Hand-over note after the visit to the model flying club

The club wants a 3D-printed hobby quadcopter that members can fly, crash and mend themselves. It lifts a small sky-facing sensor for school projects. They will take five a year. Cost matters a lot: this is a cheap product.

What they need:
- Payload 0.2 kg, on top with a clear view upward. Its footprint is up to 100 x 60 mm, centred, and it is held by their own 20 mm straps.
- Ready to fly without payload: 1.5 kg at most.
- It is stored assembled on a shelf bay 650 x 650 mm and 350 mm high, with propellers at any angle and the aerial up.
- Six minutes of hover without payload before a low-battery warning, then at least one minute to land.
- Full thrust at least 1.5 times the laden weight.
- Any one rotor position must hold an upward pull of 15 N.
- It lands on mown grass. Any one foot must bear the whole laden weight, and the middle needs 50 mm of ground clearance.
- The pilot must see from a distance which end is the nose.
- A motor or a speed controller must be changeable without soldering.
- Dry weather only, light wind.

What they already own and we must fit:
- Three-cell lithium polymer packs, 11.1 V, 2,200 mAh, 105 x 34 x 24 mm, 190 g, good for 66 A, with an XT60 plug and a four-way balance plug.
- Flight controllers in a case 41 x 41 x 15 mm, with servo-type plugs on top.
- 2.4 GHz receivers, 35 x 13 x 25 mm, with a wire aerial.

Our side: a one-person 3D-printing workshop. The filament printer's bed is 220 mm square. Beyond that there is a saw, a drill and hand tools, and no machining.

The designer's answer:

**What it has to lift**

I start with weight, since everything follows from it. My estimate is 1,170 g ready to fly. If the prints that must be solid come out as heavy as slicing suggests, it is nearer 1,330 g, so I size on that. With payload it is 1.53 kg, or 15.0 N. At the brief's limits (1.7 kg laden, 1.5 times the weight) I need 25 N, or 6.3 N a rotor.

A 2212-size outrunner of 1,000 rpm/V with an 8 x 4.5 in propeller should give 6.6 N at 9,700 rpm for 10.7 A. It hovers at 3.3 N for 3.8 A. The motor makes 9.5 mN m an ampere, so full thrust takes 0.10 N m. That is above the 0.09 N m it can hold continuously and below its 0.11 N m peak. Torque goes with speed squared, so a hover takes about 0.05 N m. Full throttle is for seconds only.

Two other propellers lose:
- A 6 in propeller needs about 1.33 times the hover power, which cuts seven minutes to about five.
- A 10 in propeller needs a quarter more torque for the same thrust. At 6.3 N that is 0.12 N m, over the motor's peak, so it would want a bigger motor.

The propeller sits straight on the bell. The clockwise rotors have left-hand studs, so drag tightens every nut.

**Four arms in 650 mm**

The rotors go at the corners of an X, 260 mm from the middle. A plus layout with the same arms would be 520 + 203 = 723 mm wide, which is too much. Shortened to fit, its front propeller would sweep to 122 mm from the middle. That is 12 mm ahead of the deck's nose, where a hand goes to pull the battery plug. The X measures 368 + 203 = 571 mm each way.

The arm's length is used up by what sits along it. The hub ends at 50 mm, the speed controller at about 115 mm, the bullet connectors lie from 153 to 183 mm, and the motor mount starts at 208 mm.

I could print the arms. A solid PETG bar 20 mm square would come near the stiffness of a 10 x 10 x 1 mm aluminium tube, but it weighs about 120 g against 23 g. So the arms are 6063-T6 tube, sawn to 240 mm and drilled in one jig. With 15 N at the motor, the moment at the hub's mouth is 15 x 210 = 3,150 N mm. Over a section modulus of 98 mm³ that is 32 MPa, against a yield strength of about 170 MPa for this alloy. The tube itself bends 1.4 mm.

**Holding a tube in plastic**

The hub is the hardest print. A tube loaded upward bears on the socket's roof at the mouth and on its floor at the inner end, 36 mm apart. The roof takes 15 x 246 / 36 = 103 N. I print the hub solid, top face down, and bolt it under the electronics deck, so the deck backs the 2.85 mm roofs.

A printed socket needs 0.3 mm of play to accept the tube. The outer part of each socket is therefore open below, and one M3 bolt draws the cheeks in. Each bolt is tightened with the arm's tip pressed up, so the play is already taken up in the direction of thrust.

The motor mount is a 4 mm plate on a channel astride the tube, with two bolts 18 mm apart. If the bolts alone carry 15 N, the outer one takes 15 x 41 / 18 = 34 N. Captive 9 mm washers spread the motor screws' clamping force over the plastic. The front mounts are yellow and the rear ones blue, to mark the nose.

**Three floors on four rods**

The sensor has to sit in the middle. The flight controller measures best there too, since its accelerometer then feels least of the craft's turning. They can't share that place on a single plate, so I stack them. The payload goes on top, the electronics in the middle and the pack below. All three decks share a 200 x 100 mm outline and four M4 rods. Posts printed upright would carry the tray's pull across their layers. Threaded rod lets nuts set each height. At 200 mm the rods would stand 56 mm above the top deck, where they can stab a hand or an eye. They are therefore sawn to 150 mm and end 4 mm above their top nuts, inside domed cap nuts.

The pack lies on hook-and-loop pads under two straps. At 9 g it pulls 0.19 x 9 x 9.81 = 17 N, and I expect the pads to hold about 60 N. The top deck has ten slots for the club's straps. At the tail, a hollow mast lifts the aerial's end clear of the rods, motors and leads.

**Standing on grass**

Upright legs under the rods would stand 80 mm apart across the craft. Legs on the arms, splayed 30 degrees, put the feet 249 mm apart. Each strut is 10 mm round. With 15 N on one foot, the lever to the bracket is 70 mm, so bending is 1,050 / 98 = 11 MPa, about a quarter of what PETG bears along its layers. I print the leg on its side so that the layers run along the strut. The leg also carries a flat seat for the speed controller, which makes a left and a right version. The feet are 37 mm across, so that they don't sink in: 15 N on one foot's 34 mm flat is 17 kPa, less than under a walker's shoe.

At five a year nothing justifies a mould. Every printed part is PETG from the one printer.

**Power and leads**

Four motors at 12 A draw 48 A at most. The pack gives 66 A and its plug takes 60 A. A distribution board on a printed carrier hangs between hub and pack and feeds four 30 A speed controllers through XT30 plugs. Three bullets join each controller to its motor. No solder joint has to be opened to change either.

Signal leads rise through four holes in the electronics deck and bring 5 V with them. Flight power has no fuse, because one that opened would stop all four rotors. A bought alarm on the balance plug sounds at 3.5 V a cell.

**Putting it together**

1. Arms go into the hub.
2. Legs with glued feet slide on from the arm's tip and are bolted.
3. Each motor is screwed to its mount first, because two of its four screws are out of a driver's reach once the tube is underneath. The mounts then drop on the arms.
4. Speed controllers are taped and tied, and the bullets joined.
5. The electronics deck is bolted on, then the carrier with its ready-soldered board is hung below.
6. Rods, tray, controller, receiver, top deck and cap nuts follow, then the pack, still unplugged. The propellers go on next and the pack's plug goes in last, since a motor that started would cut the hand at its propeller. For the same reason the plug is pulled before a propeller is changed.

**Against the brief**

- Payload 0.2 kg, 100 x 60 mm: met. A centred load clears the mast's base by 9 mm and lies between the slots, which are 23 mm long for the 20 mm straps. Its 2 N, midway between rods 160 mm apart, stresses the deck to 80 / 98 = 0.8 MPa. The view straight up is free; the mast stands beside it.
- Mass under 1.5 kg: met on the cautious 1,330 g.
- Shelf bay: met, 571 x 571 mm in 650 x 650, and 312 mm to the aerial's tip in 350.
- Six minutes' hover: I expect the alarm with a fifth of the charge left. Until then 1.76 Ah at 15.2 A is 6.9 minutes, and the remaining 0.44 Ah gives 1.7 minutes to land. Met by calculation, to be flown. With payload I expect about 5.6 minutes.
- Thrust: 26.4 / 15.0 = 1.76 times the laden weight. Met by calculation at 11.1 V, to be measured. At the alarm's 10.5 V it is about 1.57, and the pack sags further at full throttle, so 1.5 isn't shown on a low pack and must be measured there too.
- 15 N at a rotor: the tube is safe. The hub's sockets and the mount, warm from its motor, are to be tested. I estimate that the motor rises 3.0 to 3.2 mm in all, about half of it from the plastic and the joint.
- Weight on one foot: the strut is lightly stressed. The bracket's grip and the glued foot are to be tested.
- Ground clearance: met, 70 mm against the 50 asked, measured under the rods, which are the lowest points between the legs.
- Nose visible from a distance: to be tested. The yellow front mounts mark it.
- No soldering for a motor or speed controller: met, as long as the spare is supplied with its plugs on.
- The club's pack, controller and receiver: all have their places.
- Dry weather and light wind: accepted as limits. Motors and boards are open.
- Printer bed of 220 mm: met, a deck with its brim takes 208 mm.
- Mending by members: in doubt for a broken leg, as told below.
- Cost: not costed. Bought parts, filament and hours must be priced before release.

One weak spot needs a change, and one depends on the charger. The leg's bracket is a closed block, so a broken leg means taking off the motor mount, untying the leads and peeling off the speed controller. The pack has no protection chip, so a pilot who ignores the alarm can ruin it, and the speed controllers won't cut out to save it. A pack run that low can catch fire when it is next charged, so the charger must check each cell and refuse it.

Still open:
- Leg bracket: it needs a removable cap, so that a leg comes off without the motor mount, or the club must agree to the longer repair.
- Charger: not part of the craft, so only the hand-over waits until the club's own has been checked.

design.py (build123d, millimetres) builds the pieces and their assembly, and ends with product, the parts list, where each made piece names the folder of its shop programs. Its other words: bodies: what moves as one, the first standing still; joins: how the copies of a body hold; joints: a tree, each at 0 in the pose drawn; cables: drawn only; order: each copy with the way it comes from, and how far; show: about six seconds of the product at work; carries: the load of its use; yearly: how many are made in a year; spec: the ratings, loads, sizes and flows of such a product; drives: what moves each axis; tools: tool points with their payload; balances: it walks, flies, swims or balances. Part 1 of 2:

FILE: design.py
"""X quadcopter, 520 mm between opposite motors: printed decks, mounts and legs on four aluminium tubes. +x is the nose."""

import math

from build123d import *


# Fasteners
M3_HOLE, M4_HOLE = 3.4, 4.5
M3_SINK, M3_SUNK_HEAD = 5.8, 5.6  # DIN 965
M3_NUT_AF, M3_NUT_H, M3_COLLAR = 5.5, 2.4, 1.6  # ISO 4032, and ISO 10511 with its nylon collar
M3_POCKET_AF = M3_NUT_AF + 0.3  # a printed hexagon that keeps the nut from turning
M3_WASHER_D, M3_WASHER_T = 9, 0.8  # ISO 10673, large series
M4_NUT_AF, M4_NUT_H = 7, 2  # ISO 4035
M4_LOCK_H, M4_COLLAR = 3.2, 1.8  # ISO 10511
M4_CAP_H, M4_CAP_HEX, M4_CAP_D, M4_CAP_DEPTH = 8, 3.2, 6.5, 5.5  # DIN 1587
LEAD_IN, EDGE_BREAK = 0.5, 0.3
BRIDGE_STEP = 0.5  # where a hole starts in a printed bridge, a slot and then a square carry its rim

# Arms; R is measured along an arm from the middle of the craft
MOTOR_R, ARM_Z = 260, 147
TUBE, TUBE_WALL = 10, 1
TUBE_START, TUBE_LENGTH = 14, 240  # inner end
SOCKET, CHANNEL_GAP = TUBE + 0.3, TUBE + 0.2  # a slide fit and a push fit
# name, bearing of the arm, hand (+1: anticlockwise from above, speed controller on the arm's left), blade angle
ROTORS = [("front right", -45, 1, -38), ("rear right", -135, -1, -40), ("rear left", 135, 1, 15), ("front left", 45, -1, -10)]

# Decks; Z is the upper face
DECK_TAIL, DECK_NOSE, DECK_WIDTH, NOSE_RADIUS = -90, 110, 100, 25
TOP_Z, TOP_T = 214, 2.5
DECK_Z, DECK_T = 159, 4
TRAY_Z, TRAY_T = 83, 3
ROD_X, ROD_Y, ROD_LENGTH = 80, 40, 150
ROD_TOP = TOP_Z + M4_NUT_H + 4  # inside the cap nuts, short of their bottoms
SLOT_LENGTH, SLOT_WIDTH, SLOT_PITCH, SLOT_COUNT = 23, 3, 30, 5
ARROW_TAIL, ARROW_NECK, ARROW_TIP, ARROW_SHAFT, ARROW_HEAD = 86, 96, 107, 6, 20
LEAD_HOLE, LEAD_HOLE_FRONT, LEAD_HOLE_REAR, LEAD_HOLE_Y = 11, 68, -64, 14
TRAY_WINDOWS, TRAY_WINDOW_WIDTH, TRAY_CORNER = [(-79, -31), (-13, 19), (39, 100)], 62, 2
TRAY_SLOTS, TRAY_SLOT_Y, TRAY_SLOT_WIDTH = [(-71, -12), (12, 71)], 43, 4
RIB_WIDTH, RIB_H, RIB_RAMP, LUG_WIDTH, STRAP_PLAY = 6, 5, 9, 3, 0.5  # under the tray

# Hub
HUB_R, HUB_WIDTH, HUB_BELOW, HUB_BOLT_R = 50, 20, 10, 42  # its middle
HUB_ABOVE = DECK_Z - DECK_T - ARM_Z
DECK_BOLT_R, HUB_WEB, HUB_FLOOR_R, NUT_POCKET = 12, 8, 28, 2

# Legs
BRACKET_R, BRACKET, BRACKET_WIDTH = 104, 20, 21
SEAT_R, SEAT_H, SEAT_LAND = 62, 11, 8  # the speed controller's seat, behind the tube
LEG_D, LEG_SPLAY, LEG_INSET = 10, 30, 4
LEG_FILLET = 1
FOOT_D, FOOT_H, FOOT_RIM, FOOT_NECK = 37, 15, 3.5, 12
SPIGOT_D, SPIGOT_LENGTH, GLUE_GAP = 8, 10, 0.2
FOOT_OUT = (ARM_Z - FOOT_H) * math.tan(math.radians(LEG_SPLAY)) - LEG_INSET

# Motor mounts
MOUNT_START, MOUNT_LENGTH, MOUNT_WIDTH, MOUNT_T, MOUNT_CORNER = 208, 64, 28, 4, 4
CHANNEL_LENGTH, CHANNEL_WIDTH = 40, 18
MOUNT_BOLT_R = (219, 237)
ARM_CROSS_HOLES = (HUB_BOLT_R, BRACKET_R, *MOUNT_BOLT_R)
MOTOR_Z = 162
MOTOR_HOLES = [(9.5, 45), (8, 135), (9.5, 225), (8, 315)]  # radius, angle: the 16 x 19 mm M3 cross of 22-size motors
MOTOR_RELIEF, MOTOR_SCREW = 8, 8  # the hole under the shaft, and the screws' length

# Antenna mast
MAST_X, MAST_D, MAST_BORE, MAST_H = -92, 10, 5, 66
MAST_BASE_END, MAST_BASE_WIDTH, MAST_BASE_T, MAST_SCREW_X = -59, 20, 3, -70
MAST_PIN_X, MAST_PIN_D, MAST_PIN_H = -80, 3, 1.5

# Board carrier and distribution board
CARRIER_Z, CARRIER_T, CARRIER_WIDTH, CARRIER_LENGTH, HANGER_Y = 120, 3, 20, 94, 40
BOARD, BOARD_T, BOARD_CORNER, BOARD_PITCH, BOARD_HOLE = 40, 1.6, 3, 30.5, 3.2  # 30.5 mm stack pattern
BOSS_D, BOSS_H = 7, 2.4
SADDLE_X, SADDLE_LENGTH, SADDLE_WIDTH, SADDLE_H, SADDLE_LIP = 28, 6, 13, 5, 2  # the main leads are tied down here
BOARD_Z = CARRIER_Z + BOSS_H
ESC_PAD_Y, ESC_PLUS_X, ESC_MINUS_X, ESC_PAD_HOLE = 16, 8.4, 2.8, 2
MAIN_PAD_X, MAIN_PAD_Y, MAIN_PAD_HOLE = 11, 4.5, 3
SPARE_PAD_X, SPARE_PAD_Y, SPARE_PAD_HOLE = -17, 2, 1.1

# Motor, 2212 outrunner; heights from its base
BELL_D, BELL_BOTTOM, BELL_TOP, MOTOR_H = 27.5, 4.8, 19.5, 24
BASE_H, BASE_FOOT_H, BASE_FOOT_WIDTH = 4.5, 2.5, 10
STATOR_D, STATOR_H, STATOR_Z, TEETH, TOOTH, YOKE_D, STEM_D = 22, 12, 6.5, 12, 1.8, 13, 10
END_TURN = 1.3
MAGNETS, MAGNET_T, MAGNET_ARC, RING_BORE = 14, 1.6, 21, 25.7
SHAFT_D, BEARING_D, BEARING_W, BEARING_Z = 3.17, 8, 4, (1.5, 15)
CLIP_GROOVE, CLIP_T, GRUB_Z = 2.3, 0.6, 22  # DIN 6799
STUD_D, STUD_PITCH, STUD_LENGTH = 5, 0.8, 14  # M5

# Propeller, 8 x 4.5 in
PROP_D, PROP_HUB_D, PROP_HUB_H, PROP_BORE = 203.2, 13, 7, 8
# radius, leading edge, trailing edge, height of mid chord, blade angle, thickness
BLADE = [(5, 3.4, -2.8, 3.6, 30, 3.2), (12, 7, -2.7, 4.2, 30, 2.6), (23, 11, -3, 5.2, 28, 2.1), (38, 12.5, -5, 5.9, 23, 1.8), (56, 13.5, -7.6, 6.7, 17, 1.5),
         (74, 12.6, -7.6, 7.8, 13, 1.3), (86, 11.4, -6, 8.8, 11, 1.1), (95, 10.2, -4.4, 9.5, 10, 1), (99.6, 7.6, -3.4, 9.8, 10, 0.9), (PROP_D / 2, 4, -2.6, 9.8, 10, 0.7)]
SPINNER_D, SPINNER_H, SPINNER_AF, SPINNER_DEPTH = 13, 14, 11.5, 9

# Speed controllers, leads and ties
ESC_R, ESC_Z, ESC_DIP = 87, 138, 9  # the middle of each; it lies flat on its leg's seat, the inner end dipping toward the distribution board
ESC_LENGTH, ESC_T, ESC_H, SLEEVE = 52, 8.5, 25, 0.4
ESC_BOARD_START, ESC_BOARD_END = 8, 50
TAPE_T, ESC_TAPE_LENGTH, ESC_TAPE_WIDTH = 1, 48, 10  # double-sided foam tape
ESC_Y = BRACKET_WIDTH / 2 + TAPE_T + ESC_T / 2
ESC_TIE_R, ARM_TIE_R, MOUNT_TIE_R = 88, (146, 190), 214
BULLET_R, BULLET_D, BULLET_LENGTH, BULLET_PIN = 168, 4.4, 15, 3.5
BULLET_PITCH, BULLET_Z, BULLET_CUP = 5.1, 7.9, 7
WIRE_SPREAD, WIRE_TOP = 3.9, 7.2  # where the phase wires pass under the ties, from the arm's centre line
PHASE_D, POWER_D, MAIN_D, SIGNAL_D = 1.8, 2.4, 3.4, 1.2  # 20, 18, 14 and 26 AWG
LEAD_SLEEVE_R, LEAD_SLEEVE_LENGTH, LEAD_SLEEVE_WALL = 209, 37, 0.35  # shrunk over a motor's three leads
LEAD_SLEEVE_WIDTH, LEAD_SLEEVE_H = 3 * PHASE_D + 2 * LEAD_SLEEVE_WALL, PHASE_D + 2 * LEAD_SLEEVE_WALL

# Flight controller and receiver
PAD, PAD_H, PAD_CORNER = 36, 15, 1
FC, FC_H, FC_SPLIT, FC_WALL = 41, 15, 8, 1.2
FC_BOARD, FC_BOARD_Z, FC_BOARD_T = 36, 3.5, 1.2
PIN_PITCH, PIN_D, HEADER_Y, HEADER_H, PLUG_H = 2.54, 0.8, -12, 2.5, 14
FC_Z = DECK_Z + PAD_H
PLUG_Z = FC_Z + FC_BOARD_Z + FC_BOARD_T + HEADER_H
RX_X, RX_Y, RX_LENGTH, RX_T, RX_H, RX_TAPE_T = -87, 4, 35, 13, 25, 1
RX_Z = DECK_Z + RX_TAPE_T
RX_PORT_X, RX_PORT_Z = 6, 13
PORT_LENGTH, PORT_WIDTH, PORT_H = 5, 9, 2  # JST-SH, 8 ways

# Battery, 3S 2200 mAh
PACK_X, PACK_LENGTH, PACK_WIDTH, PACK_H, PACK_CORNER = 4, 105, 34, 24, 3
PACK_PAD_LENGTH, PACK_PAD_WIDTH, PACK_PAD_T = 16, 28, 2  # hook-and-loop on each bar of the tray
PACK_PAD_X = [(before[1] + after[0]) / 2 for before, after in zip(TRAY_WINDOWS, TRAY_WINDOWS[1:])]
PACK_Z = TRAY_Z + PACK_PAD_T
PACK_NOSE, PACK_LEAD_Z = PACK_X + PACK_LENGTH / 2, PACK_Z + 18
STRAP_X, STRAP_WIDTH = (-17, 35), 7.6
XT60_AT, XT60_YAW = (115, -5, 110), 45
XT60_LENGTH, XT60_NOSE, XT60_PITCH = 16, 8, 7.2  # XT60: each half's length, and how far one goes into the other
XT60_BODY, XT60_TONGUE = (8, 16), (6, 13.6)
XT30_X, XT30_Y, XT30_Z = 24, 27, 129  # one pair in each speed controller's supply
XT30_LENGTH, XT30_NOSE, XT30_PITCH, XT30_PIN = 11, 6, 5, 2  # XT30
XT30_BODY, XT30_TONGUE = (5.2, 10.2), (3.8, 8.8)
SPARE_PLUG_AT = (-39, -24, 117)

# Low-voltage alarm on the tray's left rail, and the pack's balance plug on its pins
ALARM_X, ALARM_Y, ALARM_LENGTH, ALARM_WIDTH, ALARM_T = 62, 40, 25, 20, 1.2
BUZZER_D, BUZZER_H = 12, 9.5
ALARM_Z, ALARM_PIN_Z = TRAY_Z + TAPE_T, ALARM_T + HEADER_H / 2
BALANCE_LENGTH, BALANCE_WIDTH, BALANCE_T, BALANCE_PITCH, BALANCE_PIN = 7.5, 12.3, 4, 2.5, 5.5  # JST-XH, 4 ways

BASE = (Align.CENTER, Align.CENTER, Align.MIN)
HANGING = (Align.CENTER, Align.CENTER, Align.MAX)
FROM_X = (Align.MIN, Align.CENTER, Align.CENTER)


def polar(radius, angle):
    return radius * math.cos(math.radians(angle)), radius * math.sin(math.radians(angle))


# ---------------------------------------------------------------- airframe

def deck_blank(thickness):
    """The outline and rod holes that all three decks share; the upper face is at z = 0."""
    with BuildPart() as blank:
        with BuildSketch() as outline:
            with Locations((DECK_TAIL, 0)):
                Rectangle(DECK_NOSE - DECK_TAIL, DECK_WIDTH, align=(Align.MIN, Align.CENTER))
            fillet(outline.vertices().group_by(Axis.X)[-1], NOSE_RADIUS)
            fillet(outline.vertices().group_by(Axis.X)[0], 1)
        extrude(amount=-thickness)
        with GridLocations(2 * ROD_X, 2 * ROD_Y, 2, 2):
            Hole(M4_HOLE / 2)
        chamfer(blank.edges().filter_by(lambda edge: edge.is_closed), EDGE_BREAK)
    return blank.part


def make_top_deck():
    with BuildPart() as deck:
        add(deck_blank(TOP_T))
        with GridLocations(SLOT_PITCH, 2 * ROD_Y, SLOT_COUNT, 2):
            Box(SLOT_LENGTH, SLOT_WIDTH, TOP_T, align=HANGING, mode=Mode.SUBTRACT)
        with Locations((MAST_SCREW_X, 0)):
            Hole(M3_HOLE / 2)
        with Locations((MAST_PIN_X, 0)):
            Cylinder(MAST_PIN_D / 2, MAST_PIN_H, align=BASE)  # keeps the mast from turning
        chamfer(deck.edges().group_by(Axis.Z)[-1], EDGE_BREAK)
    return deck.part


def make_electronics_deck():
    with BuildPart() as deck:
        add(deck_blank(DECK_T))
        with BuildSketch():
            half = [(ARROW_TAIL, ARROW_SHAFT / 2), (ARROW_NECK, ARROW_SHAFT / 2), (ARROW_NECK, ARROW_HEAD / 2)]
            Polygon(*[(x, -y) for x, y in half], (ARROW_TIP, 0), *half[::-1], align=None)
        extrude(amount=-DECK_T, mode=Mode.SUBTRACT)
        with Locations(*[(x, side * LEAD_HOLE_Y) for x in (LEAD_HOLE_FRONT, LEAD_HOLE_REAR) for side in (1, -1)]):
            Hole(LEAD_HOLE / 2)
        chamfer(deck.edges(Select.LAST).filter_by(GeomType.CIRCLE), EDGE_BREAK)  # spares the signal leads
        with Locations((0, HANGER_Y), (0, -HANGER_Y)):
            CounterSinkHole(M3_HOLE / 2, M3_SINK / 2, counter_sink_angle=90)
        with PolarLocations(DECK_BOLT_R, 4):  # under the foam pad
            CounterSinkHole(M3_HOLE / 2, M3_SINK / 2, counter_sink_angle=90)
    return deck.part


def make_battery_tray():
    """Under each bar the strap runs between a rib, which bears its pull, and a lug under either rail."""
    reach, aside = TRAY_SLOT_Y - TRAY_SLOT_WIDTH / 2, STRAP_WIDTH / 2 + STRAP_PLAY
    with BuildPart() as tray:
        add(deck_blank(TRAY_T))
        for x in STRAP_X:  # the windows take away the middle of the lugs' bar
            for start, width in ((x - aside, -RIB_WIDTH), (x + aside, LUG_WIDTH)):
                with BuildSketch(Plane.YZ.offset(start)):
                    Polygon((reach, -TRAY_T), (-reach, -TRAY_T), (RIB_RAMP - reach, -TRAY_T - RIB_H), (reach - RIB_RAMP, -TRAY_T - RIB_H), align=None)
                extrude(amount=width)
        with BuildSketch():
            for start, end in TRAY_WINDOWS:
                with Locations(((start + end) / 2, 0)):
                    RectangleRounded(end - start, TRAY_WINDOW_WIDTH, TRAY_CORNER)
            for start, end in TRAY_SLOTS:
                with Locations(((start + end) / 2, TRAY_SLOT_Y), ((start + end) / 2, -TRAY_SLOT_Y)):
                    Rectangle(end - start, TRAY_SLOT_WIDTH)
        extrude(amount=-TRAY_T - RIB_H, mode=Mode.SUBTRACT)
    return tray.part


def make_hub():
    """A cross of four blind sockets, drawn along x and y about the arms' centre plane.

    Thrust bears on each roof's outer end and on the floor's inner end; each arm is held against both while its bolt is tightened.
    """
    def at_mouth(edge):
        aside, out = sorted((abs(edge.center().X), abs(edge.center().Y)))
        on_rim = abs(out - HUB_R) < 0.01 and aside < SOCKET / 2 + 0.01 and edge.center().Z < SOCKET / 2 + 0.01
        return on_rim or (abs(out - HUB_FLOOR_R) < 0.01 and abs(edge.center().Z + SOCKET / 2) < 0.01)

    with BuildPart() as hub:
        with BuildSketch(Plane.XY.offset(-HUB_BELOW)) as cross:
            Rectangle(2 * HUB_R, HUB_WIDTH)
            Rectangle(HUB_WIDTH, 2 * HUB_R)
            fillet(cross.vertices().sort_by_distance((0, 0, 0))[:4], HUB_WEB)
        extrude(amount=HUB_BELOW + HUB_ABOVE)
        with PolarLocations(TUBE_START, 4):
            Box(HUB_R, SOCKET, SOCKET, align=FROM_X, mode=Mode.SUBTRACT)
        with PolarLocations(HUB_FLOOR_R, 4):  # open below, so that the bolt draws the cheeks onto the tube
            Box(HUB_R, SOCKET, HUB_BELOW, align=(Align.MIN, Align.CENTER, Align.MAX), mode=Mode.SUBTRACT)
        chamfer(hub.edges().filter_by(at_mouth), LEAD_IN)
        with PolarLocations(HUB_BOLT_R, 4):
            Cylinder(M3_HOLE / 2, HUB_WIDTH, rotation=(90, 0, 0), mode=Mode.SUBTRACT)
        with PolarLocations(DECK_BOLT_R, 4, start_angle=45):  # through the solid core between the sockets
            Hole(M3_HOLE / 2)
        with BuildSketch(Plane.XY.offset(-HUB_BELOW)):
            with PolarLocations(DECK_BOLT_R, 4, start_angle=45):
                RegularPolygon(M3_POCKET_AF / 2, 6, major_radius=False)
        extrude(amount=NUT_POCKET, mode=Mode.SUBTRACT)
    return hub.part


def make_arm():
    """Square tube along x; its origin is the middle of the craft."""
    # Ends and holes are deburred by hand and drawn sharp
    with BuildPart() as arm:
        with BuildSketch(Plane.YZ.offset(TUBE_START)):
            Rectangle(TUBE, TUBE)
            Rectangle(TUBE - 2 * TUBE_WALL, TUBE - 2 * TUBE_WALL, mode=Mode.SUBTRACT)
        extrude(amount=TUBE_LENGTH)
        with Locations(*[(r, 0) for r in ARM_CROSS_HOLES]):
            Cylinder(M3_HOLE / 2, 2 * TUBE, rotation=(90, 0, 0), mode=Mode.SUBTRACT)
    return arm.part


def make_leg():
    """Bracket, strut and the speed controller's seat in one, about the bracket's bolt.

    The nut lies in a hexagonal window right through the +y cheek and bears on the tube itself, so the bolt (0.2 N m) clamps the -y cheek flat
    on the tube, and all of the socket's play lies behind the tube. The bolt's tip ends 1 mm under the seat.
    """
    drop, face, wall = ARM_Z - FOOT_H, BRACKET_WIDTH / 2, TUBE / 2
    tip, root, clear = SEAT_R - BRACKET_R, 1 - BRACKET / 2, SOCKET - wall + LEAD_IN
    with BuildPart() as leg:
        with BuildSketch(Plane(Pos(-LEG_INSET, 0) * Rot(0, -LEG_SPLAY, 0))):
            Circle(LEG_D / 2)
        extrude(amount=-drop / math.cos(math.radians(LEG_SPLAY)) - LEG_D)
        split(bisect_by=Plane.XY.offset(-drop), keep=Keep.TOP)
        Box(BRACKET, BRACKET_WIDTH, BRACKET)
        fillet(leg.edges().filter_by(GeomType.ELLIPSE).group_by(Axis.Z)[-1], LEG_FILLET)
        fillet(leg.edges().filter_by(Axis.Y), 0.6)
        with Locations((0, SOCKET / 2 - wall)):
            Box(BRACKET, SOCKET, SOCKET, mode=Mode.SUBTRACT)
        chamfer(leg.edges().filter_by(lambda e: abs(e.length - SOCKET) < 0.01), LEAD_IN)
        with BuildSketch(Plane.XY.offset(-BRACKET / 2)):  # the seat is flush with the cheek, and a land at its tip bears on the tube
            Polygon((root, face), (tip, face), (tip, clear), (tip + 2 * LEAD_IN, wall), (tip + SEAT_LAND, wall), (tip + SEAT_LAND + 2 * LEAD_IN, clear), (root, clear), align=None)
        extrude(amount=SEAT_H)
        Cylinder(M3_HOLE / 2, BRACKET_WIDTH, rotation=(90, 0, 0), mode=Mode.SUBTRACT)
        with BuildSketch(Plane.XZ):  # the nut's window
            RegularPolygon(M3_POCKET_AF / 2, 6, major_radius=False)
        extrude(amount=-face, mode=Mode.SUBTRACT)
        chamfer(leg.edges(Select.LAST).group_by(Axis.Y)[-1], EDGE_BREAK)
        with Locations(Plane.ZX.offset(-wall)):
            Box(SOCKET, M3_HOLE + 0.1, BRIDGE_STEP, align=HANGING, mode=Mode.SUBTRACT)
            Box(M3_HOLE + 0.1, M3_HOLE + 0.1, 2 * BRIDGE_STEP, align=HANGING, mode=Mode.SUBTRACT)
        with Locations((FOOT_OUT, 0, -drop)):
            Cylinder(SPIGOT_D / 2 - GLUE_GAP, SPIGOT_LENGTH, align=HANGING)
        chamfer(leg.edges().group_by(Axis.Z)[0], LEAD_IN)
    return leg.part


def make_mirrored_leg():
    """For the two arms that have their speed controller on the right."""
    with BuildPart() as leg:
        mirror(make_leg(), about=Plane.XZ)
    return leg.part


def make_foot():
    floor = FOOT_H - SPIGOT_LENGTH - 0.6
    with BuildPart() as foot:
        with BuildSketch(Plane.XZ) as section:
            Polygon((0, 0), (FOOT_D / 2 - 1.5, 0), (FOOT_D / 2, 1.5), (FOOT_D / 2, FOOT_RIM), (FOOT_NECK / 2, FOOT_H), (SPIGOT_D / 2 + 0.3, FOOT_H),
                    (SPIGOT_D / 2, FOOT_H - 0.3), (SPIGOT_D / 2, floor), (0, floor), align=None)
            fillet(section.vertices().group_by(Axis.X)[-1].sort_by(Axis.Y)[-1], 2)
        revolve(axis=Axis.Z)
    return foot.part


def make_motor_mount():
    """A plate on a channel that sits astride the tube and is drawn onto it by two bolts; its origin is the middle of the motor's seat."""
    start, arm = MOUNT_START - MOTOR_R, ARM_Z - MOTOR_Z
    with BuildPart() as mount:
        with BuildSketch() as plate:
            with Locations((start, 0)):
                Rectangle(MOUNT_LENGTH, MOUNT_WIDTH, align=(Align.MIN, Align.CENTER))
            fillet(plate.vertices().group_by(Axis.X)[-1], MOUNT_CORNER)
            fillet(plate.vertices().group_by(Axis.X)[0], 1)
        extrude(amount=-MOUNT_T)
        chamfer(mount.edges().group_by(Axis.Z)[-1], 0.4)
        with BuildSketch(Plane.YZ.offset(start)) as channel:
            with Locations((0, arm - TUBE / 2)):
                Rectangle(CHANNEL_WIDTH, TUBE / 2 - arm - MOUNT_T, align=(Align.CENTER, Align.MIN))
                Rectangle(CHANNEL_GAP, TUBE, align=(Align.CENTER, Align.MIN), mode=Mode.SUBTRACT)
            chamfer(channel.vertices().group_by(Axis.Y)[0].sort_by(Axis.X)[1:3], LEAD_IN)
        extrude(amount=CHANNEL_LENGTH)
        with Locations(*[(r - MOTOR_R, 0, arm) for r in MOUNT_BOLT_R]):
            Cylinder(M3_HOLE / 2, CHANNEL_WIDTH, rotation=(90, 0, 0), mode=Mode.SUBTRACT)
        with Locations(*[polar(*hole) for hole in MOTOR_HOLES]):
            Hole(M3_HOLE / 2, MOUNT_T)
        Hole(MOTOR_RELIEF / 2, MOUNT_T)
    return mount.part


def make_antenna_mast():
    with BuildPart() as mast:
        with BuildSketch():
            Circle(MAST_BASE_WIDTH / 2)
            Rectangle(MAST_BASE_END - MAST_X, MAST_BASE_WIDTH, align=(Align.MIN, Align.CENTER))
        extrude(amount=MAST_BASE_T)
        Cylinder(MAST_D / 2, MAST_H, align=BASE)
        fillet(mast.edges().filter_by(GeomType.CIRCLE).filter_by(lambda e: abs(e.radius - MAST_D / 2) < 0.01), 1)
        Hole(MAST_BORE / 2)
        with Locations((MAST_SCREW_X - MAST_X, 0)):
            Hole(M3_HOLE / 2)
        with Locations((MAST_PIN_X - MAST_X, 0)):
            Cylinder((MAST_PIN_D + 0.4) / 2, MAST_PIN_H + 0.3, align=BASE, mode=Mode.SUBTRACT)
    return mast.part


def make_board_carrier():
    """The board's screws are sunk in the underside and point up, so that the pack faces a smooth plate."""
    with BuildPart() as carrier:
        with BuildSketch():
            RectangleRounded(CARRIER_WIDTH, CARRIER_LENGTH, 1)
            RectangleRounded(BOARD, BOARD, BOARD_CORNER)
            Rectangle(SADDLE_X + SADDLE_LENGTH / 2, SADDLE_WIDTH, align=(Align.MIN, Align.CENTER))
            with Locations((SADDLE_X + SADDLE_LENGTH / 2, 0)):  # keeps the tie on
                RectangleRounded(SADDLE_LIP, SADDLE_WIDTH + 2 * SADDLE_LIP, 0.5, align=(Align.MIN, Align.CENTER))
        extrude(amount=-CARRIER_T)
        with Locations((SADDLE_X, 0)):
            Box(SADDLE_LENGTH, SADDLE_WIDTH, SADDLE_H, align=BASE)
        fillet(carrier.edges().group_by(Axis.Z)[-1].filter_by(Axis.Y), 1)
        with GridLocations(BOARD_PITCH, BOARD_PITCH, 2, 2):
            Cylinder(BOSS_D / 2, BOSS_H, align=BASE)
        with Locations(Pos(0, 0, -CARRIER_T) * Rot(180, 0, 0)), GridLocations(BOARD_PITCH, BOARD_PITCH, 2, 2):
            CounterSinkHole(M3_HOLE / 2, M3_SINK / 2, counter_sink_angle=90)
        with Locations((0, HANGER_Y), (0, -HANGER_Y)):
            Hole(M3_HOLE / 2)
    return carrier.part


def make_distribution_board():
    with BuildPart() as board:
        with BuildSketch():
            RectangleRounded(BOARD, BOARD, BOARD_CORNER)
            with GridLocations(BOARD_PITCH, BOARD_PITCH, 2, 2):
                Circle(BOARD_HOLE / 2, mode=Mode.SUBTRACT)
            for x in (ESC_PLUS_X, ESC_MINUS_X):
                with GridLocations(2 * x, 2 * ESC_PAD_Y, 2, 2):
                    Circle(ESC_PAD_HOLE / 2, mode=Mode.SUBTRACT)
            with Locations((MAIN_PAD_X, MAIN_PAD_Y), (MAIN_PAD_X, -MAIN_PAD_Y)):
                Circle(MAIN_PAD_HOLE / 2, mode=Mode.SUBTRACT)
            with Locations((SPARE_PAD_X, SPARE_PAD_Y), (SPARE_PAD_X, -SPARE_PAD_Y)):
                Circle(SPARE_PAD_HOLE / 2, mode=Mode.SUBTRACT)
        extrude(amount=BOARD_T)
    return board.part


def make_controller_pad():
    with BuildPart() as pad:
        with BuildSketch():
            RectangleRounded(PAD, PAD, PAD_CORNER)
        extrude(amount=PAD_H)
    return pad.part


# ---------------------------------------------------------------- motor and propeller (bought)

def make_motor_base():
    stem_top = BEARING_Z[1] + BEARING_W
    with BuildPart() as base:
        with BuildSketch():
            Circle(BELL_D / 2 - 0.5)
            with BuildSketch(mode=Mode.INTERSECT):
                Rectangle(BELL_D, BASE_FOOT_WIDTH, rotation=45)
                Rectangle(BELL_D, BASE_FOOT_WIDTH, rotation=-45)
        extrude(amount=BASE_H)
        with BuildSketch(Plane.XY.offset(BASE_FOOT_H)):
            Circle(BELL_D / 2)
            Circle(BELL_D / 2 - 1.5, mode=Mode.SUBTRACT)
        extrude(amount=BASE_H - BASE_FOOT_H)
        with Locations((-BELL_D / 2, 0)):
            Box(8, 3 * PHASE_D + 1, 2 * PHASE_D, align=BASE, mode=Mode.SUBTRACT)  # the leads' way out
        Cylinder(STEM_D / 2, stem_top, align=BASE)
        Cylinder(STEM_D / 2 + 1, STATOR_Z, align=BASE)
        Hole(BEARING_D / 2 - 0.7)
        Cylinder(BEARING_D / 2, BEARING_Z[0] + BEARING_W, align=BASE, mode=Mode.SUBTRACT)
        with Locations((0, 0, stem_top)):
            Hole(BEARING_D / 2, BEARING_W)
        with Locations(*[polar(*hole) for hole in MOTOR_HOLES]):
            Hole(3 / 2)  # M3
    return base.part


def make_motor_stator():
    with BuildPart() as stator:
        with BuildSketch(Plane.XY.offset(STATOR_Z)):
            Circle(STATOR_D / 2)
            Circle(STATOR_D / 2 - 1, mode=Mode.SUBTRACT)
            with PolarLocations(STATOR_D / 2, TEETH, start_angle=180 / TEETH):
                Rectangle(3, 1.2, mode=Mode.SUBTRACT)
            with PolarLocations(0, TEETH):
                Rectangle(STATOR_D / 2 - 0.5, TOOTH, align=(Align.MIN, Align.CENTER))
            Circle(YOKE_D / 2)
            Circle(STEM_D / 2, mode=Mode.SUBTRACT)
        extrude(amount=STATOR_H)
    return stator.part


def make_motor_winding():
    # Twelve coils, each drawn as one block of copper
    inner, outer, lean = YOKE_D / 2 + 0.2, STATOR_D / 2 - 1.4, math.tan(math.radians(180 / TEETH - 1))
    with BuildPart() as winding:
        with BuildSketch(Plane.XY.offset(STATOR_Z - END_TURN)):
            with PolarLocations(0, TEETH):
                Polygon((inner, -inner * lean), (outer, -outer * lean), (outer, outer * lean), (inner, inner * lean), align=None)
        extrude(amount=STATOR_H + 2 * END_TURN)
        with BuildSketch(Plane.XY.offset(STATOR_Z - END_TURN)):  # links from coil to coil
            Circle(outer - 0.5)
            Circle(inner + 0.8, mode=Mode.SUBTRACT)
        extrude(amount=END_TURN - 0.3)
        with Locations((0, 0, STATOR_Z)), PolarLocations(0, TEETH):
            Box(STATOR_D / 2, TOOTH, STATOR_H, align=(Align.MIN, Align.CENTER, Align.MIN), mode=Mode.SUBTRACT)
        with Locations((-outer - 0.6, 0, 0.3)):  # the three ends, where the leads are soldered on
            Box(1.4, 2.6 * PHASE_D, STATOR_Z - END_TURN + 0.2, align=BASE)
    return winding.part


def make_bearing_outer():
    # Ring, balls and shields of a 3.17 x 8 x 4 bearing drawn as one
    with BuildPart() as ring:
        Cylinder(BEARING_D / 2, BEARING_W, align=BASE)
        Hole(2.35)
    return ring.part


def make_bearing_inner():
    with BuildPart() as ring:
        Cylinder(2.3, BEARING_W, align=BASE)
        Hole(SHAFT_D / 2)
    return ring.part


def make_motor_shaft():
    with BuildPart() as shaft:
        with BuildSketch(Plane.XZ):
            r, groove, seat = SHAFT_D / 2, CLIP_GROOVE / 2, BEARING_Z[0]
            Polygon((0, 0.2), (r, 0.2), (r, seat - CLIP_T), (groove, seat - CLIP_T), (groove, seat), (r, seat), (r, MOTOR_H - 0.5), (0, MOTOR_H - 0.5), align=None)
        revolve(axis=Axis.Z)
    return shaft.part


def make_motor_circlip():
    with BuildPart() as clip:
        with BuildSketch():
            Circle(3)
            Circle(CLIP_GROOVE / 2, mode=Mode.SUBTRACT)
            Polygon((0, -0.8), (3, -1.6), (3, 1.6), (0, 0.8), align=None, mode=Mode.SUBTRACT)
        extrude(amount=-CLIP_T)
    return clip.part


def make_motor_ring():
    with BuildPart() as ring:
        with BuildSketch(Plane.XY.offset(BELL_BOTTOM)):
            Circle(BELL_D / 2)
            Circle(RING_BORE / 2, mode=Mode.SUBTRACT)
        extrude(amount=BELL_TOP - BELL_BOTTOM)
    return ring.part


def make_motor_magnet():
    with BuildPart() as magnet:
        with BuildSketch(Plane.XZ):
            with Locations((RING_BORE / 2, STATOR_Z)):
                Rectangle(MAGNET_T, STATOR_H, align=(Align.MAX, Align.MIN))
        revolve(axis=Axis.Z, revolution_arc=MAGNET_ARC)
    return magnet.part


def make_motor_cap():
    rim, spigot, roof, seat = BELL_D / 2, RING_BORE / 2, BELL_TOP + 0.8, BEARING_Z[1] + BEARING_W
    stud_top, magnet_top = MOTOR_H + STUD_LENGTH, STATOR_Z + STATOR_H
    with BuildPart() as cap:
        with BuildSketch(Plane.XZ):
            Polygon((SHAFT_D / 2, seat), (2.2, seat), (2.2, roof), (spigot - 1.2, roof), (spigot - 1.2, magnet_top), (spigot, magnet_top), (spigot, BELL_TOP), (rim, BELL_TOP),
                    (rim, MOTOR_H - 2.4), (rim - 1.2, MOTOR_H - 1.2), (PROP_HUB_D / 2 + 0.5, MOTOR_H - 0.5), (PROP_HUB_D / 2, MOTOR_H), (STUD_D / 2, MOTOR_H), (STUD_D / 2, stud_top - 0.5),
                    (STUD_D / 2 - 0.5, stud_top), (0, stud_top), (0, MOTOR_H - 0.5), (SHAFT_D / 2, MOTOR_H - 0.5), align=None)
        revolve(axis=Axis.Z)
        with BuildSketch(Plane.XY.offset(roof)):  # cooling windows, open to the rim
            with PolarLocations(rim + 1, 4):
                RectangleRounded(14, 8, 3)
        extrude(amount=MOTOR_H - roof, mode=Mode.SUBTRACT)
        with BuildSketch(Plane.YZ):  # for the grub screw
            with Locations((0, GRUB_Z)):
                Circle(2.5 / 2)
        extrude(amount=rim, mode=Mode.SUBTRACT)
    return cap.part


def make_grub_screw():
    with BuildPart() as screw:
        Cylinder(2.5 / 2, 3, align=HANGING)
        with BuildSketch():
            RegularPolygon(1.3 / 2, 6, major_radius=False)
        extrude(amount=-1.2, mode=Mode.SUBTRACT)
    return screw.part


def make_propeller(hand):
    """Two twisted, cambered blades on a hub; hand +1 turns anticlockwise from above."""
    with BuildPart() as propeller:
        for radius, leading, trailing, height, angle, thick in BLADE:
            chord = (leading - trailing) / math.cos(math.radians(angle))
            camber = 0.04 * chord
            foil = [(-0.5, 0.12), (-0.2, 0.7 * camber + 0.36 * thick), (0.15, camber + 0.5 * thick), (0.4, 0.45 * camber + 0.36 * thick), (0.5, 0),
                    (0.4, 0.45 * camber - 0.36 * thick), (0.15, camber - 0.5 * thick), (-0.2, 0.7 * camber - 0.36 * thick), (-0.5, -0.12)]
            with BuildSketch(Plane.YZ.offset(radius) * Pos(hand * (leading + trailing) / 2, height) * Rot(0, 0, hand * angle)):
                with BuildLine():
                    skin = Spline(*[(hand * along * chord, across) for along, across in foil])
                    Line(skin @ 1, skin @ 0)
                make_face()
        blade = loft()
        add(blade.rotate(Axis.Z, 180))
        Cylinder(PROP_HUB_D / 2, PROP_HUB_H, align=BASE)
        Hole(PROP_BORE / 2)
    return propeller.part


def make_bore_ring():
    with BuildPart() as ring:
        Cylinder(PROP_BORE / 2, PROP_HUB_H - 1, align=BASE)
        Hole((STUD_D + 0.1) / 2)
    return ring.part


def make_propeller_nut():
    hexagon = 3.5
    with BuildPart() as nut:
        with BuildSketch(Plane.XZ):
            with BuildLine():
                Polyline((0, SPINNER_H), (0, 0), (SPINNER_D / 2, 0), (SPINNER_D / 2, hexagon - 0.5), (SPINNER_AF / 2 - 0.2, hexagon))
                flank = ThreePointArc((SPINNER_AF / 2 - 0.2, hexagon), (4.3, 8.5), (1.7, SPINNER_H - 1))
                TangentArc(flank @ 1, (0.6, SPINNER_H), tangent=flank % 1)
                Line((0.6, SPINNER_H), (0, SPINNER_H))
            make_face()
        revolve(axis=Axis.Z)
        with BuildSketch():
            RegularPolygon(SPINNER_AF / 2, 6, major_radius=False)
        extrude(amount=SPINNER_H, mode=Mode.INTERSECT)
        Cylinder(STUD_D / 2, SPINNER_DEPTH, align=BASE, mode=Mode.SUBTRACT)
    return nut.part


# ---------------------------------------------------------------- electrics (bought)

def make_esc_sleeve():
    with BuildPart() as sleeve:
        with BuildSketch(Plane.YZ):
            RectangleRounded(ESC_T, ESC_H, 2.5)
            RectangleRounded(ESC_T - 2 * SLEEVE, ESC_H - 2 * SLEEVE, 2.5 - SLEEVE, mode=Mode.SUBTRACT)
        extrude(amount=ESC_LENGTH)
    return sleeve.part


def make_esc_board():
    # Board, input capacitor, twelve transistors under a heat plate, processor and 5 V regulators
    board, room = 1.2, ESC_T / 2 - SLEEVE
    with BuildPart() as esc:
        with Locations((ESC_BOARD_START, 0)):
            Box(ESC_BOARD_END - ESC_BOARD_START, board, ESC_H - 2 * SLEEVE, align=FROM_X)
        with Locations((ESC_BOARD_START - 3, 0)):
            Cylinder(3.15, 11)
        with BuildSketch(Plane.XZ):
            with Locations((32, 0)), GridLocations(7, 6, 4, 3):
                Rectangle(5, 4)
        extrude(amount=room - 1)
        with Locations((32, 0.5 - room)):
            Box(30, 1, 19)
        with BuildSketch(Plane.XZ):
            with Locations((36, 0)):
                Rectangle(7, 7)
            with Locations((20, 4.5), (20, -4.5)):
                Rectangle(6.5, 6)
        extrude(amount=-2.8)
    return esc.part


def make_esc_tape():
    with BuildPart() as tape:
        Box(ESC_TAPE_LENGTH, TAPE_T, ESC_TAPE_WIDTH)
    return tape.part


def make_lead_sleeve():
    with BuildPart() as sleeve:
        with BuildSketch(Plane.YZ):
            SlotOverall(LEAD_SLEEVE_WIDTH, LEAD_SLEEVE_H)
            SlotOverall(3 * PHASE_D, PHASE_D, mode=Mode.SUBTRACT)
        extrude(amount=LEAD_SLEEVE_LENGTH)
    return sleeve.part


def make_bullet_socket():
    with BuildPart() as socket:
        Cylinder(BULLET_D / 2, BULLET_LENGTH, align=HANGING)
        chamfer(socket.edges().group_by(Axis.Z)[0], 3, 1, reference=socket.faces().filter_by(GeomType.CYLINDER)[0])
        Hole(BULLET_PIN / 2, 6.5)
        with Locations((0, 0, -BULLET_LENGTH)):
            Cylinder(PHASE_D / 2 + 0.05, BULLET_CUP, align=BASE, mode=Mode.SUBTRACT)
    return socket.part


def make_bullet_plug():
    with BuildPart() as plug:
        Cylinder(BULLET_D / 2, BULLET_LENGTH, align=BASE)
        chamfer(plug.edges().group_by(Axis.Z)[-1], 3, 1, reference=plug.faces().filter_by(GeomType.CYLINDER)[0])
        Cylinder(BULLET_PIN / 2, 6, align=HANGING)
        chamfer(plug.edges().group_by(Axis.Z)[0], LEAD_IN)
        with Locations((0, 0, BULLET_LENGTH)):
            Hole(PHASE_D / 2 + 0.05, BULLET_CUP)
    return plug.part


def make_controller_case():
    with BuildPart() as case:
        with BuildSketch():
            RectangleRounded(FC, FC, 4)
        extrude(amount=FC_SPLIT)
        chamfer(case.edges().group_by(Axis.Z)[0], 2.5)
        with BuildSketch(Plane.XY.offset(FC_BOARD_Z)):
            RectangleRounded(FC - 2 * FC_WALL, FC - 2 * FC_WALL, 4 - FC_WALL)
        extrude(amount=FC_SPLIT, mode=Mode.SUBTRACT)
        with Locations((0, 0, FC_WALL)):
            Box(FC_BOARD - 3, FC_BOARD - 3, FC_SPLIT, align=BASE, mode=Mode.SUBTRACT)
        with Locations((-13, -FC / 2, FC_BOARD_Z + FC_BOARD_T)):  # micro USB
            Box(8, 6, 2.8, align=BASE, mode=Mode.SUBTRACT)
        with Locations((-FC / 2, 0, FC_BOARD_Z + FC_BOARD_T)):  # receiver port
            Box(6, 11, FC_SPLIT, align=BASE, mode=Mode.SUBTRACT)
    return case.part


def make_controller_lid():
    with BuildPart() as lid:
        with BuildSketch(Plane.XY.offset(FC_SPLIT)):
            RectangleRounded(FC, FC, 4)
        extrude(amount=FC_H - FC_SPLIT)
        chamfer(lid.edges().group_by(Axis.Z)[-1], 1.2)
        with BuildSketch(Plane.XY.offset(FC_SPLIT)):
            RectangleRounded(FC - 2 * FC_WALL, FC - 2 * FC_WALL, 4 - FC_WALL)
        extrude(amount=FC_H - FC_SPLIT - FC_WALL, mode=Mode.SUBTRACT)
        with Locations((0, HEADER_Y, FC_H)):
            Box(20, 11, 2 * FC_WALL, align=HANGING, mode=Mode.SUBTRACT)
    return lid.part


def make_controller_board():
    """Processor, motion sensor, flash, USB and receiver sockets and six outputs of three pins."""
    with BuildPart() as board:
        with BuildSketch(Plane.XY.offset(-FC_BOARD_T)):
            RectangleRounded(FC_BOARD, FC_BOARD, 2)
        extrude(amount=FC_BOARD_T)
        for x, y, length, width, height in [(8, 7, 7, 7, 1.4), (0, 0, 4, 4, 0.9), (-7, 11, 5, 4, 1.6), (13, -3, 3.2, 2.5, 0.8)]:
            with Locations((x, y)):
                Box(length, width, height, align=BASE)
        with Locations((-13, -FC_BOARD / 2 + 2)):
            Box(7.4, 5.5, 2.5, align=BASE)
        with Locations((-FC_BOARD / 2 + 1.5, 0)):
            Box(5, 10, 3, align=BASE)
        with Locations((-FC_BOARD / 2 - 1, 0, 0.5)):  # JST-SH, 8 ways
            Box(7, PORT_WIDTH, PORT_H, align=BASE, mode=Mode.SUBTRACT)
        with Locations((0, HEADER_Y)):
            Box(6 * PIN_PITCH, 3 * PIN_PITCH, HEADER_H, align=BASE)
            with GridLocations(PIN_PITCH, PIN_PITCH, 6, 3):
                Cylinder(PIN_D / 2, HEADER_H + 6, align=BASE)
    return board.part


def make_signal_plug():
    with BuildPart() as plug:
        Box(PIN_PITCH - 0.1, 3 * PIN_PITCH, PLUG_H, align=BASE)
        chamfer(plug.edges().filter_by(Axis.Z).group_by(Axis.X)[-1], LEAD_IN)  # keys the plug
        with GridLocations(0, PIN_PITCH, 1, 3):
            Cylinder(PIN_D / 2, 7, align=BASE, mode=Mode.SUBTRACT)
    return plug.part


def make_port_plug():
    """JST-SH, 8 ways; it goes in along +x as far as its origin."""
    with BuildPart() as plug:
        Box(PORT_LENGTH, PORT_WIDTH + 0.04, PORT_H, align=(Align.MAX, Align.CENTER, Align.CENTER))
    return plug.part


def make_receiver_case():
    with BuildPart() as case:
        Box(RX_LENGTH, RX_T, RX_H, align=BASE)
        fillet(case.edges(), 1)
        with Locations((0, 0, 1)):
            Box(RX_LENGTH - 2, RX_T - 2, RX_H - 2, align=BASE, mode=Mode.SUBTRACT)
        with Locations((RX_PORT_X, -RX_T / 2, RX_PORT_Z)):
            Box(PORT_H + 0.6, 3, PORT_WIDTH + 0.6, mode=Mode.SUBTRACT)
        with Locations((MAST_X - RX_X, -RX_Y, RX_H)):
            Hole(1, 1)
    return case.part


def make_receiver_board():
    # Board, radio can, processor and output socket
    face = -2
    with BuildPart() as board:
        with Locations((0, face + 0.5, 1)):
            Box(RX_LENGTH - 2, 1, RX_H - 2, align=BASE)
        with Locations((MAST_X - RX_X, face - 1.5, 15)):
            Box(14, 3, 12)
        with Locations((-6, face + 1.5, 8)):
            Box(5, 1, 5)
        with Locations((RX_PORT_X, face - 1.7, RX_PORT_Z)):
            Box(3.6, 3.4, 10.4)
        with Locations((RX_PORT_X, face - 3, RX_PORT_Z)):
            Box(PORT_H, 6, PORT_WIDTH, mode=Mode.SUBTRACT)
    return board.part


def make_receiver_tape():
    with BuildPart() as tape:
        Box(18, RX_T - 2, RX_TAPE_T, align=BASE)
    return tape.part


def make_battery():
    with BuildPart() as pack:
        with BuildSketch(Plane.YZ):
            RectangleRounded(PACK_WIDTH, PACK_H, PACK_CORNER, align=(Align.CENTER, Align.MIN))
        extrude(amount=PACK_LENGTH / 2, both=True)
        fillet(pack.edges().group_by(Axis.X)[0], 2)
        chamfer(pack.edges().group_by(Axis.X)[-1], 2.5)
    return pack.part


def make_battery_pad():
    """The two pads hold about 60 N in shear however slack the straps are; 9 g on the pack is 17 N."""
    # The hook half on the tray and the loop half on the pack are drawn as one
    with BuildPart() as pad:
        Box(PACK_PAD_LENGTH, PACK_PAD_WIDTH, PACK_PAD_T, align=BASE)
    return pad.part


def xt_outline(width, height):
    with BuildSketch(Plane.YZ) as outline:
        Rectangle(width, height)
        chamfer(outline.vertices().group_by(Axis.Y)[0], width / 3)  # keys the plug
    return outline.sketch


def xt_male(body, tongue, length, nose, pitch, pin):
    with BuildPart() as plug:
        extrude(xt_outline(*body), -length)
        extrude(xt_outline(*tongue), -nose - 0.5, mode=Mode.SUBTRACT)
        with BuildSketch(Plane.YZ.offset(-nose - 0.5)):
            with GridLocations(0, pitch, 1, 2):
                Circle(pin / 2)
        extrude(amount=nose - 0.5)
    return plug.part


def xt_female(body, tongue, length, nose, pitch, pin):
    with BuildPart() as socket:
        extrude(xt_outline(*body), length - nose)
        extrude(xt_outline(*tongue), -nose)
        with BuildSketch(Plane.YZ):
            with GridLocations(0, pitch, 1, 2):
                Circle(pin / 2)
        extrude(amount=-nose, mode=Mode.SUBTRACT)
    return socket.part


def make_xt60_male():
    return xt_male(XT60_BODY, XT60_TONGUE, XT60_LENGTH, XT60_NOSE, XT60_PITCH, BULLET_PIN)


def make_xt60_female():
    return xt_female(XT60_BODY, XT60_TONGUE, XT60_LENGTH, XT60_NOSE, XT60_PITCH, BULLET_PIN)


def make_xt30_male():
    return xt_male(XT30_BODY, XT30_TONGUE, XT30_LENGTH, XT30_NOSE, XT30_PITCH, XT30_PIN)


def make_xt30_female():
    return xt_female(XT30_BODY, XT30_TONGUE, XT30_LENGTH, XT30_NOSE, XT30_PITCH, XT30_PIN)


def make_spare_plug():
    with BuildPart() as plug:
        Box(3.8, 6.4, 14, align=HANGING)
        fillet(plug.edges().filter_by(Axis.Z), 1)
        with Locations((0, 0, -14)):
            Box(2.4, 5, 6, align=BASE, mode=Mode.SUBTRACT)
    return plug.part


def make_balance_plug():
    """JST-XH, 4 ways; it goes on along +y as far as its origin."""
    with BuildPart() as plug:
        Box(BALANCE_WIDTH, BALANCE_LENGTH, BALANCE_T, align=(Align.CENTER, Align.MAX, Align.CENTER))
        with BuildSketch(Plane.XZ):
            with GridLocations(BALANCE_PITCH, 0, 4, 1):
                Circle(PIN_D / 2)
        extrude(amount=BALANCE_PIN + 0.5, mode=Mode.SUBTRACT)
    return plug.part


def make_battery_alarm():
    """A board with two buzzers, a lamp for each cell, and four pins for a JST-XH balance plug."""
    edge = -ALARM_WIDTH / 2
    with BuildPart() as alarm:
        Box(ALARM_LENGTH, ALARM_WIDTH, ALARM_T, align=BASE)
        with Locations((0, -edge - BUZZER_D / 2 - 0.5, ALARM_T)), GridLocations(ALARM_LENGTH / 2, 0, 2, 1):
            Cylinder(BUZZER_D / 2, BUZZER_H, align=BASE)
            with Locations((0, 0, BUZZER_H)):
                Hole(1, 2)
        with Locations((0, edge + 5, ALARM_T)), GridLocations(7, 0, 3, 1):
            Box(3.2, 1.6, 1, align=BASE)
        with Locations((0, edge, ALARM_T)):
            Box(4 * BALANCE_PITCH, HEADER_H, HEADER_H, align=(Align.CENTER, Align.MIN, Align.MIN))
        with BuildSketch(Plane.XZ.offset(-edge)):
            with Locations((0, ALARM_PIN_Z)), GridLocations(BALANCE_PITCH, 0, 4, 1):
                Circle(PIN_D / 2)
        extrude(amount=BALANCE_PIN)
    return alarm.part


def make_alarm_tape():
    with BuildPart() as tape:
        Box(ALARM_LENGTH - 2, ALARM_WIDTH - 2, TAPE_T, align=BASE)
    return tape.part


def make_tie(loop, width, thick, head_at, head_angle, corner=0):
    """A cable tie across x, drawn tight round the points (y, z) of loop, with its head and clipped tail."""
    with BuildPart() as tie:
        with BuildSketch(Plane.YZ):
            with BuildSketch(mode=Mode.PRIVATE) as held:
                Polygon(*loop, align=None)
                if corner:
                    offset(amount=corner)
            add(held.sketch)
            offset(amount=thick)
            add(held.sketch, mode=Mode.SUBTRACT)
        extrude(amount=width / 2, both=True)
        with Locations(Pos(0, *head_at) * Rot(head_angle, 0, 0)):
            Box(width + 1.6, width + 1.2, 0.6 * width + 1.2, align=BASE)
            Box(width, thick, 0.6 * width + 2.4, align=BASE)
    return tie.part


def make_arm_tie():
    h, top, wide = TUBE / 2, WIRE_TOP + PHASE_D / 2 + 0.1, WIRE_SPREAD + 0.6
    return make_tie([(-h, -h), (h, -h), (h, top - 0.4), (wide, top), (-wide, top), (-h, top - 0.4)], 3, 1, (-h - 0.5, h - 0.5), 90)


def make_mount_tie():
    plate, cheek, floor, top = MOUNT_WIDTH / 2, CHANNEL_WIDTH / 2, ARM_Z - TUBE / 2 - MOTOR_Z, LEAD_SLEEVE_H
    return make_tie([(-cheek, floor), (cheek, floor), (plate, -MOUNT_T), (plate, 0), (2, top), (-2, top), (-plate, 0), (-plate, -MOUNT_T)], 3, 1, (plate + 0.5, -0.5), -90)


def make_esc_tie():
    width, h, near, far, dip = 3.6, TUBE / 2, ESC_Y - ESC_T / 2, ESC_Y + ESC_T / 2, math.radians(ESC_DIP)
    middle, half = ESC_Z - ARM_Z + (ESC_TIE_R - ESC_R) * math.tan(dip), ESC_H / 2 / math.cos(dip) + width / 2 * math.tan(dip)
    top, low = middle + half, middle - half
    return make_tie([(-h, -h), (near + 1.5, low), (far - 1.4, low), (far, low + 1.4), (far, top - 1.4), (far - 1.4, top), (h, h), (-h, h)], width, 1.1, (-2, h + 0.8), 0)


def make_saddle_tie():
    half, top = SADDLE_WIDTH / 2, SADDLE_H + MAIN_D
    return make_tie([(-half, -CARRIER_T), (half, -CARRIER_T), (half, top - 1.2), (half - 1.2, top), (1.2 - half, top), (-half, top - 1.2)], 3.6, 1.1, (half + 0.5, 3.5), -90)


def make_battery_strap():
    slot, side, top = TRAY_SLOT_Y - TRAY_SLOT_WIDTH / 2, PACK_WIDTH / 2, PACK_PAD_T + PACK_H
    loop = [(-slot, -TRAY_T), (slot, -TRAY_T), (slot, 0), (side - 0.95, top - 0.75), (side - 2.4, top), (2.4 - side, top), (0.95 - side, top - 0.75), (-slot, 0)]
    return make_tie(loop, STRAP_WIDTH, 1.5, ((slot + side) / 2 + 0.3, top / 2 + 0.3), -45)


def make_lead_tie(bundle):
    with BuildPart() as tie:
        Cylinder(bundle / 2 + 0.9, 2.5)
        with Locations((bundle / 2 + 2, 0)):
            Box(3.6, 4.4, 4.2)
        Hole(bundle / 2)
    return tie.part


# ---------------------------------------------------------------- fasteners (bought)

def make_pan_screw(length):
    with BuildPart() as screw:
        Cylinder(2.8, 2.4, align=BASE)
        fillet(screw.edges().group_by(Axis.Z)[-1], 1.3)
        Cylinder(1.5, length, align=HANGING)
        chamfer(screw.edges().group_by(Axis.Z)[0], 0.35)
        with Locations((0, 0, 2.4)):
            Box(2.8, 0.7, 1.4, align=HANGING, mode=Mode.SUBTRACT)
            Box(0.7, 2.8, 1.4, align=HANGING, mode=Mode.SUBTRACT)
    return screw.part

def make_motor_screw():
    """M3 x 8 with a large captive washer, which spreads 670 N over 54 mm2 of the mount: 12 MPa. The origin is the washer's bearing face."""
    with BuildPart() as screw:
        Cylinder(M3_WASHER_D / 2, M3_WASHER_T, align=BASE)
        with Locations((0, 0, M3_WASHER_T)):
            add(make_pan_screw(MOTOR_SCREW))
    return screw.part


def make_sunk_screw(length):
    with BuildPart() as screw:
        Cone(1.5, M3_SUNK_HEAD / 2, M3_SUNK_HEAD / 2 - 1.5, align=HANGING)
        Cylinder(1.5, length, align=HANGING)
        chamfer(screw.edges().group_by(Axis.Z)[0], 0.3)
        Box(2.6, 0.7, 1.1, align=HANGING, mode=Mode.SUBTRACT)
        Box(0.7, 2.6, 1.1, align=HANGING, mode=Mode.SUBTRACT)
    return screw.part


def make_nut(thread, flats, height, collar=0):
    with BuildPart() as nut:
        with BuildSketch():
            RegularPolygon(flats / 2, 6, major_radius=False)
        extrude(amount=height)
        with BuildSketch(Plane.XZ):
            Polygon((0, 0), (0.49 * flats, 0), (0.6 * flats, 0.08 * flats), (0.6 * flats, height - 0.08 * flats), (0.49 * flats, height), (0, height), align=None)
        revolve(axis=Axis.Z, mode=Mode.INTERSECT)
        if collar:
            with Locations((0, 0, height)):
                Cone(0.47 * flats, 0.4 * flats, collar, align=BASE)
        Hole(thread / 2)
    return nut.part


def make_cap_nut():
    """Domed, so that no rod end can stab a hand or an eye; it is tightened against the plain nut below."""
    with BuildPart() as nut:
        with BuildSketch():
            RegularPolygon(M4_NUT_AF / 2, 6, major_radius=False)
        extrude(amount=M4_CAP_HEX)
        Cylinder(M4_CAP_D / 2, M4_CAP_H, align=BASE)
        fillet(nut.edges().group_by(Axis.Z)[-1], 2.5)
        Cylinder(2, M4_CAP_DEPTH, align=BASE, mode=Mode.SUBTRACT)
    return nut.part


def make_rod():
    with BuildPart() as rod:
        Cylinder(2, ROD_LENGTH, align=HANGING)
        chamfer(rod.edges().filter_by(GeomType.CIRCLE), 0.45)
    return rod.part


# ---------------------------------------------------------------- places

ARMS = [Pos(0, 0, ARM_Z) * Rot(0, 0, bearing) for _, bearing, _, _ in ROTORS]
HANDS = [hand for _, _, hand, _ in ROTORS]
MOTORS = [arm * Pos(MOTOR_R, 0, MOTOR_Z - ARM_Z) for arm in ARMS]
BELLS = [motor * Rot(0, 0, blade - bearing) for motor, (_, bearing, _, blade) in zip(MOTORS, ROTORS)]
ESCS = [arm * Pos(ESC_R, hand * ESC_Y, ESC_Z - ARM_Z) * Rot(0, -ESC_DIP, 0) * Pos(-ESC_LENGTH / 2, 0) for arm, hand in zip(ARMS, HANDS)]
QUARTERS = [(1, -1), (-1, -1), (-1, 1), (1, 1)]  # the signs of x and y, rotor by rotor
DOWN = Rot(180, 0, 0)
PLUG_X = [1.5 * PIN_PITCH, 0.5 * PIN_PITCH, -0.5 * PIN_PITCH, 2.5 * PIN_PITCH]  # outputs 2, 3, 4 and 1
FC_PORT = Pos(-FC_BOARD / 2 + 2.5, 0, FC_Z + FC_BOARD_Z + FC_BOARD_T + 1.5)
RX_PORT = Pos(RX_X + RX_PORT_X, RX_Y - 2, RX_Z + RX_PORT_Z) * Rot(0, 0, 90) * Rot(90, 0, 0)
XT60 = Pos(*XT60_AT) * Rot(0, 0, -XT60_YAW)
XT30S = [Pos(sx * XT30_X, sy * XT30_Y, XT30_Z) * Rot(0, 0, 90 + 90 * sx) for sx, sy in QUARTERS]  # +x points to the board
BALANCE_PLUG = Pos(ALARM_X, ALARM_Y - ALARM_WIDTH / 2, ALARM_Z + ALARM_PIN_Z)
SPARE_PLUG = Pos(*SPARE_PLUG_AT) * Rot(0, -25, 0)
FRONT_TIE, REAR_TIE, SINGLE_TIE = (40, -9, 184), (-55, -6, 182), (68, -13, 164)
FRONT_TIE_WAY, REAR_TIE_WAY, SINGLE_TIE_WAY = (-0.6, 0, 0.8), (0.7, 0, 0.7), (-0.5, 0, 0.85)


def across(arm, r, side, width):
    """On that side of a block on the arm, with +z pointing away from it."""
    return arm * Pos(r, side * width / 2) * Rot(-90 * side, 0, 0)


def spot(place, x=0, y=0, z=0):
    return (place * Pos(x, y, z)).position


def way(place, x=0, y=0, z=0):
    return spot(place, x, y, z) - spot(place)


def listed(vector):
    return [round(value, 3) for value in vector]


# ---------------------------------------------------------------- wiring

def run(points):
    """Points with their directions; where none is given, the wire runs smoothly from neighbour to neighbour."""
    places = [Vector(p[0] if len(p) == 2 else p) if isinstance(p, tuple) else p for p in points]
    ways = []
    for k, point in enumerate(points):
        if isinstance(point, tuple) and len(point) == 2:
            ways.append(Vector(point[1]).normalized())
        else:
            before, after = places[k] - places[max(k - 1, 0)], places[min(k + 1, len(places) - 1)] - places[k]
            ways.append(sum((step.normalized() for step in (before, after) if step.length), Vector()).normalized())
    return list(zip(places, ways))


def wire(d, colour, points):
    return {"d": d, "finish": f"{colour} plastic", "through": [["frame", listed(place), listed(heading)] for place, heading in run(points)]}


def phase_wires(arm, hand, esc, motor):
    """Three wires from a speed controller to its bullets, and three from the winding to theirs."""
    along, wires = way(arm, 1), []
    for k in (-1, 0, 1):
        y, bullet_y = hand * k * WIRE_SPREAD, hand * k * BULLET_PITCH
        wires.append(wire(PHASE_D, "black", [
            (spot(esc, ESC_BOARD_END, 0, 6.5 - 2.5 * k), way(esc, 1)), spot(arm, 122, hand * (14 + 0.9 * k), 3.5 - 2.4 * k), spot(arm, 133, hand * (7 + 3 * k), 7.3 - 1.1 * k),
            (spot(arm, ARM_TIE_R[0], y, WIRE_TOP), along), (spot(arm, BULLET_R - BULLET_LENGTH, bullet_y, BULLET_Z), along),
            (spot(arm, BULLET_R - BULLET_LENGTH + BULLET_CUP, bullet_y, BULLET_Z), along)]))
        flat_y, flat_z = hand * k * PHASE_D, LEAD_SLEEVE_H / 2
        wires.append(wire(PHASE_D, "black", [
            (spot(motor, -STATOR_D / 2 + 0.1, flat_y, flat_z), -along),
            (spot(motor, LEAD_SLEEVE_R - MOTOR_R, flat_y, flat_z), -along), (spot(arm, 199.5, hand * k * 2.8, 11.7), way(arm, -1, 0, -1)),
            (spot(arm, ARM_TIE_R[1], y, WIRE_TOP), -along), (spot(arm, BULLET_R + BULLET_LENGTH, bullet_y, BULLET_Z), -along),
            (spot(arm, BULLET_R + BULLET_LENGTH - BULLET_CUP, bullet_y, BULLET_Z), -along)]))
    return wires


def power_wires(quarter, plug, esc):
    """Plus and minus: a short tail from the distribution board to the XT30's socket, and the speed controller's own lead from its plug."""
    inward, wires = way(plug, 1), []
    for colour, pad_x, rise, pole, lead_z in (("red", ESC_PLUS_X, 0.6, -XT30_PITCH / 2, -9.7), ("black", ESC_MINUS_X, 1, XT30_PITCH / 2, -6.9)):
        pad = (quarter[0] * pad_x, quarter[1] * ESC_PAD_Y, BOARD_Z + BOARD_T)
        wires += [wire(POWER_D, colour, [(pad, (0, quarter[1], rise)), (spot(plug, XT30_LENGTH - XT30_NOSE, 0, pole), -inward)]),
                  wire(POWER_D, colour, [(spot(plug, -XT30_LENGTH, 0, pole), -inward), (spot(esc, -1, 0, lead_z), way(esc, 1)), (spot(esc, ESC_BOARD_START, 0, lead_z), way(esc, 1))])]
    return wires
